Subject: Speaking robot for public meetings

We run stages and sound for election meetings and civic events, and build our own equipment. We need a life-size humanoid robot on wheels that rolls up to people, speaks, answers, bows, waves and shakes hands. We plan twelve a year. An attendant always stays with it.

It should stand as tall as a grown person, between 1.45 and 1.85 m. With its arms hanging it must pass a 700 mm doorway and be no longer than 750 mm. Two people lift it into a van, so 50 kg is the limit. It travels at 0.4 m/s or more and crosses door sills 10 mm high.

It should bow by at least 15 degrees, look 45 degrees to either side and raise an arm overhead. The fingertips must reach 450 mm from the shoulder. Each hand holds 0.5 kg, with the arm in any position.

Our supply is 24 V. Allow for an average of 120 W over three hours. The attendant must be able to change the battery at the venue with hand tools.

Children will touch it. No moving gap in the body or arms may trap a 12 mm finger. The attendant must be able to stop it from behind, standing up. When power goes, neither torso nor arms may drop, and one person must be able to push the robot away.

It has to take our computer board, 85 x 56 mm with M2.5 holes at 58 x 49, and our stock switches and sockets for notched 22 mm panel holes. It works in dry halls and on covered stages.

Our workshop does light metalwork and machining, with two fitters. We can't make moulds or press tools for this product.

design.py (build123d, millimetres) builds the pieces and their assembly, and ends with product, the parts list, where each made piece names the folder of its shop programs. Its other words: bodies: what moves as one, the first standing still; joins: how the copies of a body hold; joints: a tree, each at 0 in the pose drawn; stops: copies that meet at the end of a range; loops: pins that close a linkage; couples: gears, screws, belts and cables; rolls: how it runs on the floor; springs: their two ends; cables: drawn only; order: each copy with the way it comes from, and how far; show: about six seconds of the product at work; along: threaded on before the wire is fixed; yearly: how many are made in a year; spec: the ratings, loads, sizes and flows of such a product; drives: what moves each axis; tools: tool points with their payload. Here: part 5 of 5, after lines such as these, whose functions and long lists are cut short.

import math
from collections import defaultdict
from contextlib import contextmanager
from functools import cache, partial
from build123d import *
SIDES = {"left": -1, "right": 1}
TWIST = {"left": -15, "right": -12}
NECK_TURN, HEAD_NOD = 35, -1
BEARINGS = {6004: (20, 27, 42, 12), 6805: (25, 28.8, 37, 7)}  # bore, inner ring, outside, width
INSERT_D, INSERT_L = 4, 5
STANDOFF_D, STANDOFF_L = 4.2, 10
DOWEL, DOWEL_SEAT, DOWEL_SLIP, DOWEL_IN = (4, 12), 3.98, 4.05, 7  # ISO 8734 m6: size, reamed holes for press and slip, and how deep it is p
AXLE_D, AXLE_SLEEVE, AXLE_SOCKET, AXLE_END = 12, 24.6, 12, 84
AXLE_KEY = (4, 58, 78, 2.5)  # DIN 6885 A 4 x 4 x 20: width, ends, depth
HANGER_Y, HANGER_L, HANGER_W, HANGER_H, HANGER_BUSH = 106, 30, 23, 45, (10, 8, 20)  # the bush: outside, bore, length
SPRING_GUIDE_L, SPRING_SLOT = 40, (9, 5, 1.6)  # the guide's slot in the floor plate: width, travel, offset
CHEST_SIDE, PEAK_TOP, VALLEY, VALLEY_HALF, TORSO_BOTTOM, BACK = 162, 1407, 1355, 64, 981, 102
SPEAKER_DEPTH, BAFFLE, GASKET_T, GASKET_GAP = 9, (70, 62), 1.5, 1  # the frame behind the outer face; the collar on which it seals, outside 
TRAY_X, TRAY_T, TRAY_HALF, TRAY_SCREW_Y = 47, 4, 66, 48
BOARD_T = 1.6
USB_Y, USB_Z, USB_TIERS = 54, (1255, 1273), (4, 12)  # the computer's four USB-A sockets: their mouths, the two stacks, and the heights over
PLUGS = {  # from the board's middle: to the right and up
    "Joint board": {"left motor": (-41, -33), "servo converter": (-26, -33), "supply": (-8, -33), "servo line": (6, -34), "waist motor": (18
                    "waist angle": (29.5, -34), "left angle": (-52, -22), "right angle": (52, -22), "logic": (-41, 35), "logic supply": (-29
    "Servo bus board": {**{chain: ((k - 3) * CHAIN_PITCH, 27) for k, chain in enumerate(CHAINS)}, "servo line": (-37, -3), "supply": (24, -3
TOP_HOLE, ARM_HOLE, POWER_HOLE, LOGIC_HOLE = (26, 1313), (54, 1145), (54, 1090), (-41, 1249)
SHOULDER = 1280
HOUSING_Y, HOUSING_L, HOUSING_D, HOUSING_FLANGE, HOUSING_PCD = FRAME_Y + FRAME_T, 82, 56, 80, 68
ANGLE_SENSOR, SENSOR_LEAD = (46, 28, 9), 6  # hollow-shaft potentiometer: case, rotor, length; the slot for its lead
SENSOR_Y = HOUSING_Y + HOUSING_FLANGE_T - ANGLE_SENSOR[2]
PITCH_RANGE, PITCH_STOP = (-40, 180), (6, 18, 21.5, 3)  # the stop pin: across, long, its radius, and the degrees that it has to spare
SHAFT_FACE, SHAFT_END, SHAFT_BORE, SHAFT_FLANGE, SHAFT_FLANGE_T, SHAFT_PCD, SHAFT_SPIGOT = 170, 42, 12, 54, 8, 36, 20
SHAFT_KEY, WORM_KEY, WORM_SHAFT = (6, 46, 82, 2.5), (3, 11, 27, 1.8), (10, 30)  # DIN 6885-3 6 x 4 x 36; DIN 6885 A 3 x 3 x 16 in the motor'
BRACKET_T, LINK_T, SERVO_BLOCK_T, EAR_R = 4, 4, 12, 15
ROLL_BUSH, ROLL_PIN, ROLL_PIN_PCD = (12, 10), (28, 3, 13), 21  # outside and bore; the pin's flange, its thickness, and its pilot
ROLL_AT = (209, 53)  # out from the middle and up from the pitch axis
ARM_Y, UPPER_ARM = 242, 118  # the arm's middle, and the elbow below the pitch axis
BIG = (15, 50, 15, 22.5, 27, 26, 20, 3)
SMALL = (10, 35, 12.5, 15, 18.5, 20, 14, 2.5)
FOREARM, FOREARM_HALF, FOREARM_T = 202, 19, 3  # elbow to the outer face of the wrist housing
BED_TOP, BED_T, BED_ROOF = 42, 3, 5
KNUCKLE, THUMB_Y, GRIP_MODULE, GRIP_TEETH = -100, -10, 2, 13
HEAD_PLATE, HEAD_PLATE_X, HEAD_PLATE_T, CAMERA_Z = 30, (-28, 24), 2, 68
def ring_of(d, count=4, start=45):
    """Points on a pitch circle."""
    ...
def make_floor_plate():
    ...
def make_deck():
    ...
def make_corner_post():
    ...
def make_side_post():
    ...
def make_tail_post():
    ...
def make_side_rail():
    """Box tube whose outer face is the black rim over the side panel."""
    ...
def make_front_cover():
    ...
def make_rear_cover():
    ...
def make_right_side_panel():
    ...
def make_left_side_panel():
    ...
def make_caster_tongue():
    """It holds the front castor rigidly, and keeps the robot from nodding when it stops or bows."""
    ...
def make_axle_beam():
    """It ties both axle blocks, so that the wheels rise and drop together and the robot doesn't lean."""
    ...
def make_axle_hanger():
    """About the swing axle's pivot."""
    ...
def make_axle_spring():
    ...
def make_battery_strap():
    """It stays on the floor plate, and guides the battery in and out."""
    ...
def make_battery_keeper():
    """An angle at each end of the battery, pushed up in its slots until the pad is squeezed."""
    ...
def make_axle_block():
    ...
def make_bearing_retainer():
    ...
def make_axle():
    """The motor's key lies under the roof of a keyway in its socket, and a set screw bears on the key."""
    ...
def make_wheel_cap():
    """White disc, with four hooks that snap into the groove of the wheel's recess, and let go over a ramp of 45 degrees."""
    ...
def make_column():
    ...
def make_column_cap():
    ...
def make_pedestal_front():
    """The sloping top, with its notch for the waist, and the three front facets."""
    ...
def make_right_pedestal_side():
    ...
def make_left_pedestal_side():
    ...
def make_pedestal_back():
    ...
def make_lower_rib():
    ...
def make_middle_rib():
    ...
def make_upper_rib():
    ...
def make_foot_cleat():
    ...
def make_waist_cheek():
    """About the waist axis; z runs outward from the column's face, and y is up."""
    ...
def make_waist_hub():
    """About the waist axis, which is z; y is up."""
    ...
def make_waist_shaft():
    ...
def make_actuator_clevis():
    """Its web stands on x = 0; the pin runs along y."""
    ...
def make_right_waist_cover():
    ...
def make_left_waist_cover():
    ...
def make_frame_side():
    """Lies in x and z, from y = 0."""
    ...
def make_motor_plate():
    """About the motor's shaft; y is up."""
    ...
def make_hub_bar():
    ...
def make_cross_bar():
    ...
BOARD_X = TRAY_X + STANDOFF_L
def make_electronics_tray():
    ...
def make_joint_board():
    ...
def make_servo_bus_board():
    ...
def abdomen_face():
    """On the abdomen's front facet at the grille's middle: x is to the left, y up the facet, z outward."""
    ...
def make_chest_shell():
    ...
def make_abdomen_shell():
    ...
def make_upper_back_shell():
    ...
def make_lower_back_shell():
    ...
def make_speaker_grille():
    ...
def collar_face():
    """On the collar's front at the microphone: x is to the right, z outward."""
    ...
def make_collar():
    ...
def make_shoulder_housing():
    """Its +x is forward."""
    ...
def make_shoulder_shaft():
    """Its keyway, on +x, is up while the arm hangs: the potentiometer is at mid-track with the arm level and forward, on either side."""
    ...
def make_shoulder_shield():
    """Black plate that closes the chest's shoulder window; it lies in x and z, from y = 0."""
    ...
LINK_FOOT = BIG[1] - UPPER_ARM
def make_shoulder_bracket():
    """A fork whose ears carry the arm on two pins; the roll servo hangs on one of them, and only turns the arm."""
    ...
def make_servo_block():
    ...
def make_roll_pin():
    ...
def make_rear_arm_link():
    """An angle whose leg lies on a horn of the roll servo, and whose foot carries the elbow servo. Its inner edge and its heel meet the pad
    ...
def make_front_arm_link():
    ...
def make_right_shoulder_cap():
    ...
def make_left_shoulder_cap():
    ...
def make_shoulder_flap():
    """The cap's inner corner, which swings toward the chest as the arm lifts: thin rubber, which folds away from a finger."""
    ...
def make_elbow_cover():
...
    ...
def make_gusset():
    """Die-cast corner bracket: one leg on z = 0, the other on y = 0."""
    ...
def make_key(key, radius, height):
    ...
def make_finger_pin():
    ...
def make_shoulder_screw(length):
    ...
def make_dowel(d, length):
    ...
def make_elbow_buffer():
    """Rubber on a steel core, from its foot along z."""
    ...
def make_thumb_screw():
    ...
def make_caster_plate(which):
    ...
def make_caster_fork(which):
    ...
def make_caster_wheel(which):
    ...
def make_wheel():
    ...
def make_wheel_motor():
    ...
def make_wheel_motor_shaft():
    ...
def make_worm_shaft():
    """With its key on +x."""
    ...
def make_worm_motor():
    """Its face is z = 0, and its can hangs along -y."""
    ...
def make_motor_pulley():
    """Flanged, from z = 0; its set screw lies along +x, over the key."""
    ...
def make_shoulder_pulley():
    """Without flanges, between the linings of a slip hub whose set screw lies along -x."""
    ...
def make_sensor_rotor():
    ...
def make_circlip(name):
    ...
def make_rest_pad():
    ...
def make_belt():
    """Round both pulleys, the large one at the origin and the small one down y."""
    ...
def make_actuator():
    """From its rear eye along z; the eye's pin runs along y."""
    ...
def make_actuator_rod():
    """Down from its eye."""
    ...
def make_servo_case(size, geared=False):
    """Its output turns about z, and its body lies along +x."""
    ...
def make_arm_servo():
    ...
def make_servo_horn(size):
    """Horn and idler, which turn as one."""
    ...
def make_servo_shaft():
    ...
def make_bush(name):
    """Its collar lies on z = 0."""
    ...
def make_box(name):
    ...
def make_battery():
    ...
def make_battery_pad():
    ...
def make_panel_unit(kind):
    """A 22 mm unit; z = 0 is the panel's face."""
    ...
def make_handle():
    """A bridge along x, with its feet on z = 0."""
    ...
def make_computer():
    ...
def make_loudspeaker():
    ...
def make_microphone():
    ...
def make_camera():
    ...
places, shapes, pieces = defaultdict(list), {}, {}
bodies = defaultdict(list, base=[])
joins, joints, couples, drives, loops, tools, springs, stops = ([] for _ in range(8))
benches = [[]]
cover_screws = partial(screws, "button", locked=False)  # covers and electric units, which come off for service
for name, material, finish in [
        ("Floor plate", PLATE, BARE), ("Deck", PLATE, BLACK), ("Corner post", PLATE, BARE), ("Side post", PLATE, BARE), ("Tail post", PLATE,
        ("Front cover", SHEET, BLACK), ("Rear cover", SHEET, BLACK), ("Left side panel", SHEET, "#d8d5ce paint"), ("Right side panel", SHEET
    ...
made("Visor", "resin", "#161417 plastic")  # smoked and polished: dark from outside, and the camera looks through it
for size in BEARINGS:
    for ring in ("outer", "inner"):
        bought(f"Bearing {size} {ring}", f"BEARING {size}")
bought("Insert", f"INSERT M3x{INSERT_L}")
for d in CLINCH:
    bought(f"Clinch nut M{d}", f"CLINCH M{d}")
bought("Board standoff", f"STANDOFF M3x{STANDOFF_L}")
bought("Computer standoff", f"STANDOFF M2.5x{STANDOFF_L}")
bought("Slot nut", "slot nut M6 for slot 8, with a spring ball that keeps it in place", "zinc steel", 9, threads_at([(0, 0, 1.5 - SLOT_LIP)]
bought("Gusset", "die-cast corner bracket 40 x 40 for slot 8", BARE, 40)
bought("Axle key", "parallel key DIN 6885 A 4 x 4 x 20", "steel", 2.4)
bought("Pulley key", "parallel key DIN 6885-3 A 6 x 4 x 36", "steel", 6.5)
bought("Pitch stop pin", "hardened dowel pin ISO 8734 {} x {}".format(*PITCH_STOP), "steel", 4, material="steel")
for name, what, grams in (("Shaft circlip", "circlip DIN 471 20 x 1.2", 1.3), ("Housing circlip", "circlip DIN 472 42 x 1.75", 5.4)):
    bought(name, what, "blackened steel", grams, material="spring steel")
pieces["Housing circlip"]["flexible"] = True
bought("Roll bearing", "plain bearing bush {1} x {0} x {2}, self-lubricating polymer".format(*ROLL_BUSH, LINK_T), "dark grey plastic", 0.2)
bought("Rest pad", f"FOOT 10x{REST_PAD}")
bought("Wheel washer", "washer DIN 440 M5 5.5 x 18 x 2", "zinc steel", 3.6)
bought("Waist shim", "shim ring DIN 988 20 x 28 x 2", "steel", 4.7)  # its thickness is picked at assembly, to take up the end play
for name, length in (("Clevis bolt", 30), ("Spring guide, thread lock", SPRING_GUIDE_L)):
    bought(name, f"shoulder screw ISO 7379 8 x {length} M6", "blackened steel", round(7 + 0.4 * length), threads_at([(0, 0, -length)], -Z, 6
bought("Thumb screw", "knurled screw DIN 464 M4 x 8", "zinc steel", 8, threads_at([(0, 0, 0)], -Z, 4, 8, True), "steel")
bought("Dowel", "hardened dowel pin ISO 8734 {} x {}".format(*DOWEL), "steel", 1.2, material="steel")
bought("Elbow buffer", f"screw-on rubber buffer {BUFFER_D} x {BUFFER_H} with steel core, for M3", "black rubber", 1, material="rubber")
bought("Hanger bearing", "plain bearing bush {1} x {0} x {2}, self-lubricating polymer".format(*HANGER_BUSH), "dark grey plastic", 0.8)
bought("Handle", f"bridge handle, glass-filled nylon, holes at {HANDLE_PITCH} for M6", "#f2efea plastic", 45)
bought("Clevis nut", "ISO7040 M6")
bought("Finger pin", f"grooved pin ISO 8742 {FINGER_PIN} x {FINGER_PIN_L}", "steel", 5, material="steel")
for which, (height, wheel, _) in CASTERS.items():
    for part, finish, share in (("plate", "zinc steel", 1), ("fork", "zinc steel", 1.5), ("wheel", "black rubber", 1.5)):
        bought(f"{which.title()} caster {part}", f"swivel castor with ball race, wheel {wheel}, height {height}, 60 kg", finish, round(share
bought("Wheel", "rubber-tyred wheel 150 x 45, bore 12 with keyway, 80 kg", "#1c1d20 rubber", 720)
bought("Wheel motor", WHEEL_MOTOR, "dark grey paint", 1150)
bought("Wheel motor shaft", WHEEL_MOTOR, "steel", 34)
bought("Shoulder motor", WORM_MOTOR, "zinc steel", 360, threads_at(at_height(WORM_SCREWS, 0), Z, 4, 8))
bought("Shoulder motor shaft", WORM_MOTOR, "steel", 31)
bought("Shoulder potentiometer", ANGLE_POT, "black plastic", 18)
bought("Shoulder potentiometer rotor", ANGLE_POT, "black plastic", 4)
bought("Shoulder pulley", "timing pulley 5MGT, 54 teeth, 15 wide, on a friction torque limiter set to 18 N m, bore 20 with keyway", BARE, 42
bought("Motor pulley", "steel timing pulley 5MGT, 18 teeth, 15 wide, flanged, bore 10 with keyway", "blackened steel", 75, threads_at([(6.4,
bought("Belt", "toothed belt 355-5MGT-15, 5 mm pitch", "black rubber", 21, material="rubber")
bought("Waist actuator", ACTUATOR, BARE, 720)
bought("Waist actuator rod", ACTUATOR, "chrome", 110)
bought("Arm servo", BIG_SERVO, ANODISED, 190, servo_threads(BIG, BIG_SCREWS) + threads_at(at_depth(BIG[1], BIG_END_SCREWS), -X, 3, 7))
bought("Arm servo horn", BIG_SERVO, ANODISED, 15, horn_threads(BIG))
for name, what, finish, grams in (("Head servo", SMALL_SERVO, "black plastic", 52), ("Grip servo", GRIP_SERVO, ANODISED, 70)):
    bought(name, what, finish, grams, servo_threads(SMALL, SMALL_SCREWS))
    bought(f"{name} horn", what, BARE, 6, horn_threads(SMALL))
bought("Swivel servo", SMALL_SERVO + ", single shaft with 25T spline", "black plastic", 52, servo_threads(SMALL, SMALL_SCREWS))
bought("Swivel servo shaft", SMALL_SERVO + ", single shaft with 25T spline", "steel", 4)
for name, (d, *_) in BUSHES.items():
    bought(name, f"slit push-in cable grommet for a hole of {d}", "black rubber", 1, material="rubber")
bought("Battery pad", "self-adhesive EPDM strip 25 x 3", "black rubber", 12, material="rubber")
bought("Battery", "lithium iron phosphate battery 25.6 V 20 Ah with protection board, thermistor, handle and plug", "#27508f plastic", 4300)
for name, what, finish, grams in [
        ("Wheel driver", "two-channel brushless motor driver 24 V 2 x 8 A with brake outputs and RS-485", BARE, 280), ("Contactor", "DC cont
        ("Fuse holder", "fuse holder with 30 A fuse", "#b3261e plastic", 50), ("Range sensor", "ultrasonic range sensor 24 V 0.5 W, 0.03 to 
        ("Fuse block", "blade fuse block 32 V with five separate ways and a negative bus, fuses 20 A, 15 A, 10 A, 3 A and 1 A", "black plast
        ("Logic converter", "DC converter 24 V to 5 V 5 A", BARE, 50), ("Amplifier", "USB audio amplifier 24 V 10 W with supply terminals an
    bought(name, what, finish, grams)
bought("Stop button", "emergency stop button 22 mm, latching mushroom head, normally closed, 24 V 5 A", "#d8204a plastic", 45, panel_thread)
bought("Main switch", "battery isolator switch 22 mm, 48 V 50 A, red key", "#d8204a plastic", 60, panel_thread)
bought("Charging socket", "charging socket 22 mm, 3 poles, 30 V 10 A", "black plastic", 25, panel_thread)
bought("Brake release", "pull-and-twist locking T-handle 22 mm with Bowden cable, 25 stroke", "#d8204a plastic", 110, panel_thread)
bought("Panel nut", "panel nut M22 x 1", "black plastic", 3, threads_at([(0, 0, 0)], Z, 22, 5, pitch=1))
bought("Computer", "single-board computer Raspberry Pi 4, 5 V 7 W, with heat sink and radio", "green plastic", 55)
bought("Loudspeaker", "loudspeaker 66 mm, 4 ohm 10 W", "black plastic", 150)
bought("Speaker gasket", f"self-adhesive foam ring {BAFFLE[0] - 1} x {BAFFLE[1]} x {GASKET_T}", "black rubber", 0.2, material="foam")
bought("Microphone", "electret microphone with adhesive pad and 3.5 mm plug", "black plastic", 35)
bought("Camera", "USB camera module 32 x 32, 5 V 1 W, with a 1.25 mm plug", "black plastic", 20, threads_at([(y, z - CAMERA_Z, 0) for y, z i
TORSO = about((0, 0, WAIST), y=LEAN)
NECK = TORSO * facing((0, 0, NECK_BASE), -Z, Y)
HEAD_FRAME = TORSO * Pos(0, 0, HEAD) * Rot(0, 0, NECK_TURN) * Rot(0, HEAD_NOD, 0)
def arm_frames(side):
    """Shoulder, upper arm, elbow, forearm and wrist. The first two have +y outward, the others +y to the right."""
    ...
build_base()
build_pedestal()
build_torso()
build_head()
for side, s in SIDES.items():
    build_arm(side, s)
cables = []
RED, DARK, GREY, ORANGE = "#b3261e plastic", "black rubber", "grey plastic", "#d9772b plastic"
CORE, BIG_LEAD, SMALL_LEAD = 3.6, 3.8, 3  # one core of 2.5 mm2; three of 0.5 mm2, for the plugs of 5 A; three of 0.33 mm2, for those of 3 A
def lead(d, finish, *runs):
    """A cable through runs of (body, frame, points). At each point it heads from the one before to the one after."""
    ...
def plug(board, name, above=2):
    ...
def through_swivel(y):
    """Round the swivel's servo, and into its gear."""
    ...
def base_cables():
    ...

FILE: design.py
def torso_cables():
    on = lambda *points: ("torso", TORSO, points)
    top, face, outside = BOARD_X + BOARD_T, TRAY_X, HOUSING_Y + 6
    (uy, uz), (ly, lz), (py, pz), (cy, cz) = TOP_HOLE, ARM_HOLE, POWER_HOLE, LOGIC_HOLE
    joint, bus = (partial(plug, board) for board in PLUGS)
    amplifier, camera = ([(top + h, y, z) for y, z in [(USB_Y, USB_Z[1]), (66, 1277), (71, 1292), (67, 1314), (52, 1321)]] for h in USB_TIERS)  # from the upper USB sockets, round the shell's boss
    for side, s in SIDES.items():
        lead(4, GREY, on(joint(f"{side} motor"), (top + 9, s * 52, 1163), (top + 8, s * 70, 1152), (face + 4, s * 86, 1136), (30, s * 93, 1122), (15.5, s * 94.5, 1120)))
        lead(3, GREY, on(joint(f"{side} angle"), (top + 9, s * 60, 1184), (top + 9, s * 76, 1220), (top + 2, s * outside, SHOULDER - 14), (face + 2, s * outside, SHOULDER - 1),
                         (HOUSING_FLANGE / 2 - 4, s * (outside - 1), SHOULDER), (ANGLE_SENSOR[0] / 2, s * (outside - 1), SHOULDER)))
    for finish, k in ((RED, -2), (DARK, 2)):
        x, y, z = joint("servo converter")
        lead(CORE, finish, on((x, y - k, z), (top + 14, y - 6 - k, z - 8), (top + 20, -44 - k, 1125), (top + 10, -py - k / 2, pz + 6 + k), (face + 2, -py, pz + k), (face - 11, 5 - py, pz + k), (face - 17, -37, pz + k)))
        x, y, z = bus("supply")
        lead(CORE, finish, on((face - 17, 37, pz + k), (face - 11, py - 5, pz + k), (face + 2, py, pz + k), (top + 10, py - 5, pz - 2 + k), (top + 15, 38, z + 6 + k), (top + 11, y + 4, z + 1 + k), (x, y, z + k)))
    lead(3, RED, on(joint("logic"), (top + 4, cy, cz - 5), (face + 2, cy, cz), (face - 9, cy + 2, cz - 10), (face - 12, cy + 2, 1210), (face - 12, -23, 1194)))
    lead(3, DARK, on((face - 9, -16, 1201), (face - 18, -27, 1240), (face - 16, -36, 1290), (face - 6, -uy - 4, uz - 3), (face + 5, -uy - 3, uz - 2), (top + 2, -uy, 1301)))
    lead(3, GREY, on((top + USB_TIERS[1], USB_Y, USB_Z[0]), (top + 12, 66, 1249), (top + 11, 66, 1233), (top + 8, 54, 1226), joint("usb")))  # into the controller's own USB socket
    lead(3, RED, on((face - 8, 14, 1201), (face - 8, 14, 1253)))
    lead(3, ORANGE, on(joint("servo line"), (top + 12, 0, 1156), (top + 26, -12, 1138), (top + 24, -30, 1116), (top + 12, -37, 1105), bus("servo line")))
    lead(3, GREY, on(*amplifier, (top + 2, uy + 7, uz + 3), (face + 6, uy, uz - 1), (face - 5, uy - 3, uz - 4), (face - 9, 20, 1296), (face - 8, 18, 1283)))
    lead(3, DARK, on((face - 14, 0, 1258), (10, 0, 1240), (-50, 0, 1170)), ("torso", TORSO * abdomen_face().location, [(0, 0, -62), (0, 0, -40)]))
    lead(3, DARK, on((face - 14, 18, 1276), (24, 24, 1288), (10, 34, 1308), (-24, 34, 1314), (-48, 16, 1316), (-51, 0, 1334), (-48, 0, VALLEY), (-50, 0, 1380)),
         ("torso", TORSO * collar_face().location, [(0, 0, -7), (0, 0, 0)]))
    turn = NECK * Rot(0, 0, -NECK_TURN)
    lead(SMALL_LEAD, ORANGE, on(bus("neck"), (top + 14, -10, lz - 4), (top + 18, -34, lz), (top + 8, 3 - ly, lz + 4), (face + 2, 1 - ly, lz + 3), (face - 10, -46, lz + 12), (16, -20, 1200), (2, 6, 1250), (0, 8, 1272)))
    lead(SMALL_LEAD, ORANGE, ("torso", NECK, [(-12.5, 1.7, 58), (-22, 1.7, 54), *through_swivel(1.7)]), ("neck", turn, [(0, 1.8, -25), (0, 0, -60), (0, 0, NECK_PIVOT + SMALL[1])]))
    lead(3, DARK, on(*camera, (top + 10, -4, uz + 3), (top + 3, 8 - uy, uz + 2), (face + 6, 3 - uy, uz + 2), (face - 8, -uy - 2, uz), (20, -32, 1296)), ("torso", NECK, through_swivel(-1.7)),
         ("neck", turn, [(0, -1.8, -25), (0, 14, -70), (0, 20.5, -100), (0, 20.5, -118)]),
         ("head", HEAD_FRAME, [(20, 0, 10), (20, 17, 18), (17, 25, 34), (6, 16, 58), (-14, 0, CAMERA_Z), (HEAD_PLATE_X[0] - HEAD_PLATE_T, 0, CAMERA_Z)]))


def arm_cables(side, s):
    shoulder, upper, elbow, fore, wrist = arm_frames(side)
    (ly, lz), (ry, rz), top = ARM_HOLE, ROLL_AT, BOARD_X + BOARD_T
    bracket, link = f"{side} shoulder", f"{side} upper arm"

    def feed(chain, u, v, reach):
        """From the bus board through the tray and the shoulder shaft, u and v off the middle of the three leads."""
        x, y, z = plug("Servo bus board", f"right {chain}")
        way = [(x, y, z), (top + reach - 3, y + 6, z + 2), (top + reach, (y + ly) / 2 + 2, z + 7 + v), (top + 6, ly + u - 2, lz + v - 2), (TRAY_X + 2, ly + u, lz + v - 2), (TRAY_X - 12, 49 + u, lz + v + 7),
               (26 + u, 38 - v, 1190), (u + 2 * v + 2, SHAFT_END - 8, 1245), (u + 2 * v, SHAFT_END - 8, SHOULDER - 13), (u + v / 2, SHAFT_END - 4, SHOULDER - 3 + v), (u, SHAFT_END + 7, SHOULDER + v + 0.5), (u, SHAFT_END + 30, SHOULDER + v)]
        return [("torso", TORSO, [(x, s * y, z) for x, y, z in way]), (bracket, shoulder, [(s * u, SHAFT_FACE - 10, v), (s * u, SHAFT_FACE + 7, v)])]

    def roll_loop(x):
        """Under the roll servo, and up and over beside its axis."""
        return [(bracket, shoulder, [(x, ry - 8, -5), (x, ry + 14, -4), (x, ry + 21, 16), (x, ry + 22, rz - 15), (x, ry + 34, rz - 1)]), (link, upper, [(x, ry + 46, rz - 15), (x, ry + 47, -5)])]

    roll, bend, grip = ring_of(BIG_LEAD + 1, 3, 330)
    lead(BIG_LEAD, DARK, *feed("roll", *roll, 21), (bracket, shoulder, [(s * 7, ry - 14, -9), (s * 9, ry - 1, -8), (s * 9, ry + 5, rz - BIG[1])]))
    lead(BIG_LEAD, DARK, *feed("elbow", *bend, 17), *roll_loop(0), (link, upper, [(0, ARM_Y + 2, -44), (0, ARM_Y, LINK_FOOT)]))
    lead(SMALL_LEAD, DARK, *feed("hand", *grip, 13), *roll_loop(-s * 4),
         (link, elbow, [(10, s * 20, 82), (19, s * 21, 58), (19, s * 21, 34), (20, s * 12, 6), (17, s * 3, -15), (4, 0, -24), (-9, 0, -30)]),  # behind the elbow servo, round its nose, and out of the cover's slot
         (f"{side} forearm", fore, [(-7, 0, -46), (8, 0, -63), (23, 0, -84), (14, 0, -107), (8, 0, BED_TOP + 2 * SMALL[3] - FOREARM)]))  # with a bow in the sleeve
    turn = wrist * Rot(0, 0, 90 - 90 * s + TWIST[side])
    lead(SMALL_LEAD, DARK, (f"{side} forearm", wrist, [(-12.5, 0, 60), (-22, 0, 55), *through_swivel(0)]),
         (f"{side} hand", turn, [(0, 0, -26), (0, THUMB_Y + 2, -52), (0, THUMB_Y, KNUCKLE + SMALL[1])]))


base_cables()
torso_cables()
for side, s in SIDES.items():
    arm_cables(side, s)


if __name__ == "__main__":
    assembly = Compound(children=[
        *[at * make_floor_plate() for at in places["Floor plate"]],  # Floor plate
        *[at * make_column() for at in places["Column"]],  # Column
        *[at * make_corner_post() for at in places["Corner post"]],  # Corner post
        *[at * make_side_post() for at in places["Side post"]],  # Side post
        *[at * make_tail_post() for at in places["Tail post"]],  # Tail post
        *[at * make_axle_block() for at in places["Axle block"]],  # Axle block
        *[at * make_axle() for at in places["Axle"]],  # Axle
        *[at * make_bearing_retainer() for at in places["Bearing retainer"]],  # Bearing retainer
        *[at * make_axle_hanger() for at in places["Axle hanger"]],  # Axle hanger
        *[at * make_axle_spring() for at in places["Axle spring"]],  # Axle spring
        *[at * make_caster_tongue() for at in places["Caster tongue"]],  # Caster tongue
        *[at * make_axle_beam() for at in places["Axle beam"]],  # Axle beam
        *[at * make_battery_strap() for at in places["Battery strap"]],  # Battery strap
        *[at * make_battery_keeper() for at in places["Battery keeper"]],  # Battery keeper
        *[at * make_side_rail() for at in places["Side rail"]],  # Side rail
        *[at * make_deck() for at in places["Deck"]],  # Deck
        *[at * make_foot_cleat() for at in places["Foot cleat"]],  # Foot cleat
        *[at * make_front_cover() for at in places["Front cover"]],  # Front cover
        *[at * make_rear_cover() for at in places["Rear cover"]],  # Rear cover
        *[at * make_left_side_panel() for at in places["Left side panel"]],  # Left side panel
        *[at * make_wheel_cap() for at in places["Wheel cap"]],  # Wheel cap
        *[at * make_right_side_panel() for at in places["Right side panel"]],  # Right side panel
        *[at * make_lower_rib() for at in places["Lower rib"]],  # Lower rib
        *[at * make_middle_rib() for at in places["Middle rib"]],  # Middle rib
        *[at * make_upper_rib() for at in places["Upper rib"]],  # Upper rib
        *[at * make_actuator_clevis() for at in places["Actuator clevis"]],  # Actuator clevis
        *[at * make_column_cap() for at in places["Column cap"]],  # Column cap
        *[at * make_waist_cheek() for at in places["Waist cheek"]],  # Waist cheek
        *[at * make_waist_hub() for at in places["Waist hub"]],  # Waist hub
        *[at * make_waist_shaft() for at in places["Waist shaft"]],  # Waist shaft
        *[at * make_pedestal_front() for at in places["Pedestal front"]],  # Pedestal front
        *[at * make_left_pedestal_side() for at in places["Left pedestal side"]],  # Left pedestal side

        *[at * make_right_pedestal_side() for at in places["Right pedestal side"]],  # Right pedestal side
        *[at * make_pedestal_back() for at in places["Pedestal back"]],  # Pedestal back
        *[at * make_left_waist_cover() for at in places["Left waist cover"]],  # Left waist cover
        *[at * make_right_waist_cover() for at in places["Right waist cover"]],  # Right waist cover
        *[at * make_hub_bar() for at in places["Hub bar"]],  # Hub bar
        *[at * make_frame_side() for at in places["Frame side"]],  # Frame side
        *[at * make_shoulder_housing() for at in places["Shoulder housing"]],  # Shoulder housing
        *[at * make_shoulder_shield() for at in places["Shoulder shield"]],  # Shoulder shield
        *[at * make_shoulder_shaft() for at in places["Shoulder shaft"]],  # Shoulder shaft
        *[at * make_motor_plate() for at in places["Motor plate"]],  # Motor plate
        *[at * make_swivel_housing() for at in places["Swivel housing"]],  # Swivel housing
        *[at * make_swivel_spindle() for at in places["Swivel spindle"]],  # Swivel spindle
        *[at * make_swivel_gear() for at in places["Swivel gear"]],  # Swivel gear
        *[at * make_swivel_pinion() for at in places["Swivel pinion"]],  # Swivel pinion
        *[at * make_servo_bed() for at in places["Servo bed"]],  # Servo bed
        *[at * make_neck() for at in places["Neck"]],  # Neck
        *[at * make_cross_bar() for at in places["Cross bar"]],  # Cross bar
        *[at * make_electronics_tray() for at in places["Electronics tray"]],  # Electronics tray
        *[at * make_joint_board() for at in places["Joint board"]],  # Joint board
        *[at * make_servo_bus_board() for at in places["Servo bus board"]],  # Servo bus board
        *[at * make_upper_back_shell() for at in places["Upper back shell"]],  # Upper back shell
        *[at * make_lower_back_shell() for at in places["Lower back shell"]],  # Lower back shell
        *[at * make_abdomen_shell() for at in places["Abdomen shell"]],  # Abdomen shell
        *[at * make_speaker_grille() for at in places["Speaker grille"]],  # Speaker grille
        *[at * make_chest_shell() for at in places["Chest shell"]],  # Chest shell
        *[at * make_collar() for at in places["Collar"]],  # Collar
        *[at * make_head_bracket() for at in places["Head bracket"]],  # Head bracket
        *[at * make_helmet_back() for at in places["Helmet back"]],  # Helmet back
        *[at * make_helmet_front() for at in places["Helmet front"]],  # Helmet front
        *[at * make_visor() for at in places["Visor"]],  # Visor
        *[at * make_shoulder_bracket() for at in places["Shoulder bracket"]],  # Shoulder bracket
        *[at * make_servo_block() for at in places["Servo block"]],  # Servo block
        *[at * make_front_arm_link() for at in places["Front arm link"]],  # Front arm link
        *[at * make_rear_arm_link() for at in places["Rear arm link"]],  # Rear arm link
        *[at * make_elbow_cover() for at in places["Elbow cover"]],  # Elbow cover
        *[at * make_roll_pin() for at in places["Roll pin"]],  # Roll pin
        *[at * make_forearm_plate() for at in places["Forearm plate"]],  # Forearm plate
        *[at * make_forearm_sleeve() for at in places["Forearm sleeve"]],  # Forearm sleeve
        *[at * make_elbow_gaiter() for at in places["Elbow gaiter"]],  # Elbow gaiter
        *[at * make_palm_frame() for at in places["Palm frame"]],  # Palm frame
        *[at * make_thumb() for at in places["Thumb"]],  # Thumb
        *[at * make_thumb_pad() for at in places["Thumb pad"]],  # Thumb pad
        *[at * make_finger_plate() for at in places["Finger plate"]],  # Finger plate
        *[at * make_finger() for at in places["Finger"]],  # Finger
        *[at * make_cuff() for at in places["Cuff"]],  # Cuff
        *[at * make_left_shoulder_cap() for at in places["Left shoulder cap"]],  # Left shoulder cap
        *[at * make_right_shoulder_cap() for at in places["Right shoulder cap"]],  # Right shoulder cap
        *[at * make_shoulder_flap() for at in places["Shoulder flap"]],  # Shoulder flap
        *[at * make_bush("Large bush") for at in places["Large bush"]],  # Large bush
        *[at * make_slot_nut() for at in places["Slot nut"]],  # Slot nut
        *[at * make_gusset() for at in places["Gusset"]],  # Gusset
        *[at * make_bearing_ring(6805, True) for at in places["Bearing 6805 outer"]],  # Bearing 6805 outer
        *[at * make_bearing_ring(6805, False) for at in places["Bearing 6805 inner"]],  # Bearing 6805 inner
        *[at * make_bearing_ring(6004, True) for at in places["Bearing 6004 outer"]],  # Bearing 6004 outer
        *[at * make_bearing_ring(6004, False) for at in places["Bearing 6004 inner"]],  # Bearing 6004 inner
        *[at * make_wheel_motor() for at in places["Wheel motor"]],  # Wheel motor
        *[at * make_wheel_motor_shaft() for at in places["Wheel motor shaft"]],  # Wheel motor shaft
        *[at * make_key(AXLE_KEY, AXLE_D / 2, 4) for at in places["Axle key"]],  # Axle key
        *[at * make_ring(HANGER_BUSH[0] + 0.04, HANGER_BUSH[1] + 0.04, 0, HANGER_BUSH[2]) for at in places["Hanger bearing"]],  # Hanger bearing
        *[at * make_caster_plate("front") for at in places["Front caster plate"]],  # Front caster plate
        *[at * make_caster_fork("front") for at in places["Front caster fork"]],  # Front caster fork
        *[at * make_caster_wheel("front") for at in places["Front caster wheel"]],  # Front caster wheel
        *[at * make_shoulder_screw(SPRING_GUIDE_L) for at in places["Spring guide, thread lock"]],  # Spring guide, thread lock
        *[at * make_caster_plate("rear") for at in places["Rear caster plate"]],  # Rear caster plate
        *[at * make_caster_fork("rear") for at in places["Rear caster fork"]],  # Rear caster fork
        *[at * make_caster_wheel("rear") for at in places["Rear caster wheel"]],  # Rear caster wheel
        *[at * make_battery_pad() for at in places["Battery pad"]],  # Battery pad
        *[at * make_box("Wheel driver") for at in places["Wheel driver"]],  # Wheel driver
        *[at * make_box("Contactor") for at in places["Contactor"]],  # Contactor
        *[at * make_box("Fuse holder") for at in places["Fuse holder"]],  # Fuse holder
        *[at * make_box("Fuse block") for at in places["Fuse block"]],  # Fuse block
        *[at * make_box("Range sensor") for at in places["Range sensor"]],  # Range sensor
        *[at * make_clinch_nut(6) for at in places["Clinch nut M6"]],  # Clinch nut M6
        *[at * make_panel_unit("stop") for at in places["Stop button"]],  # Stop button
        *[at * make_nut(26, 22, 5) for at in places["Panel nut"]],  # Panel nut
        *[at * make_panel_unit("isolator") for at in places["Main switch"]],  # Main switch
        *[at * make_clinch_nut(4) for at in places["Clinch nut M4"]],  # Clinch nut M4
        *[at * make_battery() for at in places["Battery"]],  # Battery
        *[at * make_thumb_screw() for at in places["Thumb screw"]],  # Thumb screw
        *[at * make_panel_unit("socket") for at in places["Charging socket"]],  # Charging socket
        *[at * make_panel_unit("release") for at in places["Brake release"]],  # Brake release
        *[at * make_handle() for at in places["Handle"]],  # Handle
        *[at * make_wheel() for at in places["Wheel"]],  # Wheel
        *[at * make_ring(18, 5.5, 0, 2) for at in places["Wheel washer"]],  # Wheel washer
        *[at * make_dowel(*DOWEL) for at in places["Dowel"]],  # Dowel
        *[at * make_ring(28, 20.1, 0, 2) for at in places["Waist shim"]],  # Waist shim
        *[at * make_actuator() for at in places["Waist actuator"]],  # Waist actuator
        *[at * make_actuator_rod() for at in places["Waist actuator rod"]],  # Waist actuator rod
        *[at * make_shoulder_screw(30) for at in places["Clevis bolt"]],  # Clevis bolt
        *[at * make_nut(10, 6, 7) for at in places["Clevis nut"]],  # Clevis nut
        *[at * make_dowel(*PITCH_STOP[:2]) for at in places["Pitch stop pin"]],  # Pitch stop pin
        *[at * make_circlip("Shaft circlip") for at in places["Shaft circlip"]],  # Shaft circlip
        *[at * make_circlip("Housing circlip") for at in places["Housing circlip"]],  # Housing circlip
        *[at * make_key(SHAFT_KEY, BEARINGS[6004][0] / 2, 4) for at in places["Pulley key"]],  # Pulley key
        *[at * make_ring(ANGLE_SENSOR[0], ANGLE_SENSOR[1] + 0.2, SENSOR_Y, SENSOR_Y + ANGLE_SENSOR[2]) for at in places["Shoulder potentiometer"]],  # Shoulder potentiometer
        *[at * make_sensor_rotor() for at in places["Shoulder potentiometer rotor"]],  # Shoulder potentiometer rotor
        *[at * make_shoulder_pulley() for at in places["Shoulder pulley"]],  # Shoulder pulley
        *[at * make_bush("Shaft bush") for at in places["Shaft bush"]],  # Shaft bush
        *[at * make_worm_motor() for at in places["Shoulder motor"]],  # Shoulder motor
        *[at * make_worm_shaft() for at in places["Shoulder motor shaft"]],  # Shoulder motor shaft
        *[at * make_motor_pulley() for at in places["Motor pulley"]],  # Motor pulley
        *[at * make_belt() for at in places["Belt"]],  # Belt
        *[at * make_servo_case(SMALL, True) for at in places["Swivel servo"]],  # Swivel servo
        *[at * make_servo_shaft() for at in places["Swivel servo shaft"]],  # Swivel servo shaft
        *[at * make_servo_case(SMALL) for at in places["Head servo"]],  # Head servo
        *[at * make_servo_horn(SMALL) for at in places["Head servo horn"]],  # Head servo horn
        *[at * make_bush("Small bush") for at in places["Small bush"]],  # Small bush
        *[at * make_ring(STANDOFF_D, 2.5, 0, STANDOFF_L) for at in places["Computer standoff"]],  # Computer standoff
        *[at * make_computer() for at in places["Computer"]],  # Computer
        *[at * make_ring(STANDOFF_D, 3, 0, STANDOFF_L) for at in places["Board standoff"]],  # Board standoff
        *[at * make_box("Servo converter") for at in places["Servo converter"]],  # Servo converter
        *[at * make_box("Logic converter") for at in places["Logic converter"]],  # Logic converter
        *[at * make_box("Amplifier") for at in places["Amplifier"]],  # Amplifier
        *[at * make_ring(INSERT_D, 3, -INSERT_L, 0) for at in places["Insert"]],  # Insert
        *[at * make_ring(BAFFLE[0] - 1, BAFFLE[1], 0, GASKET_T) for at in places["Speaker gasket"]],  # Speaker gasket
        *[at * make_loudspeaker() for at in places["Loudspeaker"]],  # Loudspeaker
        *[at * make_microphone() for at in places["Microphone"]],  # Microphone
        *[at * make_camera() for at in places["Camera"]],  # Camera
        *[at * make_rest_pad() for at in places["Rest pad"]],  # Rest pad
        *[at * make_arm_servo() for at in places["Arm servo"]],  # Arm servo
        *[at * make_servo_horn(BIG) for at in places["Arm servo horn"]],  # Arm servo horn
        *[at * make_ring(ROLL_BUSH[0] + 0.04, ROLL_BUSH[1] + 0.04, 0, LINK_T) for at in places["Roll bearing"]],  # Roll bearing
        *[at * make_elbow_buffer() for at in places["Elbow buffer"]],  # Elbow buffer
        *[at * make_servo_case(SMALL) for at in places["Grip servo"]],  # Grip servo
        *[at * make_servo_horn(SMALL) for at in places["Grip servo horn"]],  # Grip servo horn
        *[at * make_finger_pin() for at in places["Finger pin"]],  # Finger pin
        *[at * make_screw("ISO7380", 8, 20) for at in places["Button screw M8x20, thread lock"]],  # Button screw M8x20, thread lock
        *[at * make_screw("ISO7380", 6, 16) for at in places["Button screw M6x16, thread lock"]],  # Button screw M6x16, thread lock
        *[at * make_screw("ISO7380", 6, 12) for at in places["Button screw M6x12, thread lock"]],  # Button screw M6x12, thread lock
        *[at * make_screw("ISO4762", 5, 16) for at in places["Cap screw M5x16, thread lock"]],  # Cap screw M5x16, thread lock
        *[at * make_screw("ISO7380", 4, 10) for at in places["Button screw M4x10, thread lock"]],  # Button screw M4x10, thread lock
        *[at * make_screw("ISO4762", 4, 14) for at in places["Cap screw M4x14, thread lock"]],  # Cap screw M4x14, thread lock
        *[at * make_screw("ISO4026", 4, 6) for at in places["Set screw M4x6, thread lock"]],  # Set screw M4x6, thread lock
        *[at * make_screw("ISO7380", 5, 10) for at in places["Button screw M5x10, thread lock"]],  # Button screw M5x10, thread lock
        *[at * make_screw("ISO7380", 4, 12) for at in places["Button screw M4x12, thread lock"]],  # Button screw M4x12, thread lock
        *[at * make_screw("ISO4762", 5, 35) for at in places["Cap screw M5x35, thread lock"]],  # Cap screw M5x35, thread lock
        *[at * make_screw("ISO7380", 4, 6) for at in places["Button screw M4x6, thread lock"]],  # Button screw M4x6, thread lock
        *[at * make_screw("ISO7380", 4, 8) for at in places["Button screw M4x8, thread lock"]],  # Button screw M4x8, thread lock
        *[at * make_screw("ISO7380", 4, 8) for at in places["Button screw M4x8"]],  # Button screw M4x8
        *[at * make_screw("ISO7380", 5, 35) for at in places["Button screw M5x35, thread lock"]],  # Button screw M5x35, thread lock
        *[at * make_screw("ISO7380", 5, 12) for at in places["Button screw M5x12, thread lock"]],  # Button screw M5x12, thread lock
        *[at * make_screw("ISO7380", 6, 14) for at in places["Button screw M6x14, thread lock"]],  # Button screw M6x14, thread lock
        *[at * make_screw("ISO7380", 4, 10) for at in places["Button screw M4x10"]],  # Button screw M4x10
        *[at * make_screw("ISO4762", 5, 12) for at in places["Cap screw M5x12, thread lock"]],  # Cap screw M5x12, thread lock
        *[at * make_screw("ISO7380", 8, 30) for at in places["Button screw M8x30, thread lock"]],  # Button screw M8x30, thread lock
        *[at * make_screw("ISO7380", 6, 25) for at in places["Button screw M6x25, thread lock"]],  # Button screw M6x25, thread lock
        *[at * make_screw("ISO4026", 6, 16) for at in places["Set screw M6x16, thread lock"]],  # Set screw M6x16, thread lock
        *[at * make_screw("ISO7380", 4, 6) for at in places["Button screw M4x6"]],  # Button screw M4x6
        *[at * make_screw("ISO7380", 4, 12) for at in places["Button screw M4x12"]],  # Button screw M4x12
        *[at * make_screw("ISO4762", 5, 30) for at in places["Cap screw M5x30, thread lock"]],  # Cap screw M5x30, thread lock
        *[at * make_screw("ISO7380", 3, 6) for at in places["Button screw M3x6"]],  # Button screw M3x6
        *[at * make_screw("ISO4026", 4, 12) for at in places["Set screw M4x12, thread lock"]],  # Set screw M4x12, thread lock
        *[at * make_screw("ISO4026", 3, 5) for at in places["Set screw M3x5, thread lock"]],  # Set screw M3x5, thread lock
        *[at * make_screw("ISO4762", 5, 14) for at in places["Cap screw M5x14, thread lock"]],  # Cap screw M5x14, thread lock
        *[at * make_screw("ISO7380", 3, 16) for at in places["Button screw M3x16, thread lock"]],  # Button screw M3x16, thread lock
        *[at * make_screw("ISO7380", 2.5, 10) for at in places["Button screw M2.5x10, thread lock"]],  # Button screw M2.5x10, thread lock
        *[at * make_screw("ISO7380", 3, 10) for at in places["Button screw M3x10, thread lock"]],  # Button screw M3x10, thread lock
        *[at * make_screw("ISO7380", 2.5, 8) for at in places["Button screw M2.5x8, thread lock"]],  # Button screw M2.5x8, thread lock
        *[at * make_screw("ISO4762", 3, 25) for at in places["Cap screw M3x25, thread lock"]],  # Cap screw M3x25, thread lock
        *[at * make_screw("ISO7380", 2.5, 6) for at in places["Button screw M2.5x6"]],  # Button screw M2.5x6
        *[at * make_screw("ISO7380", 3, 8) for at in places["Button screw M3x8, thread lock"]],  # Button screw M3x8, thread lock
        *[at * make_screw("ISO7380", 3, 10) for at in places["Button screw M3x10"]],  # Button screw M3x10
        *[at * make_screw("ISO7380", 3, 8) for at in places["Button screw M3x8"]],  # Button screw M3x8
        *[at * make_screw("ISO7380", 2.5, 5) for at in places["Button screw M2.5x5, thread lock"]],  # Button screw M2.5x5, thread lock
        *[at * make_screw("ISO7380", 4, 16) for at in places["Button screw M4x16, thread lock"]],  # Button screw M4x16, thread lock
        *[at * make_screw("ISO4762", 4, 12) for at in places["Cap screw M4x12, thread lock"]],  # Cap screw M4x12, thread lock
        *[at * make_screw("ISO4762", 3, 20) for at in places["Cap screw M3x20, thread lock"]],  # Cap screw M3x20, thread lock
        *[at * make_screw("ISO7380", 3, 6) for at in places["Button screw M3x6, thread lock"]],  # Button screw M3x6, thread lock
        *[at * make_screw("ISO7380", 2.5, 6) for at in places["Button screw M2.5x6, thread lock"]],  # Button screw M2.5x6, thread lock
    ])

product = {
    "name": "Doot wheeled humanoid social robot",
    "yearly": 12,
    "pieces": pieces,
    "bodies": bodies,
    "joins": joins,
    "joints": joints,
    "couples": couples,
    "loops": loops,
    "drives": drives,
    "tools": tools,
    "cables": cables,
    "order": benches[0],
    "springs": springs,
    "stops": stops,
    "rolls": {"along": [-1, 0, 0], "wheels": [["left wheel", "Wheel-1"], ["right wheel", "Wheel-2"], ["front caster", "Front caster wheel-1"],
                                              ["left rear caster", "Rear caster wheel-1"], ["right rear caster", "Rear caster wheel-2"]]},
    "show": [
        {"move": {"roll": 300, "neck yaw": 35, "right shoulder roll": 25, "right grip": 16}, "seconds": 1.4},
        {"move": {"right elbow": 45, "right wrist": 70, "neck yaw": 75, "head pitch": 16}, "seconds": 0.9},
        {"move": {"right elbow": -10, "right wrist": 10, "right shoulder roll": 45, "neck yaw": 10}, "seconds": 0.9},
        {"move": {"waist": 18, "right shoulder pitch": -95, "right shoulder roll": 8, "right elbow": 50, "right wrist": 55, "neck yaw": 35, "head pitch": -10, "left shoulder roll": 20}, "seconds": 1.6},
        {"move": {"waist": 0, "right grip": -2, "right elbow": 60, "left shoulder pitch": 60, "left shoulder roll": 40, "left elbow": 55, "left wrist": 70, "left grip": 16, "head pitch": 0}, "seconds": 1.4}],
    "spec": {"grams": 40000,
             "volts": 24, "watts": 120, "run_hours": 3},
}
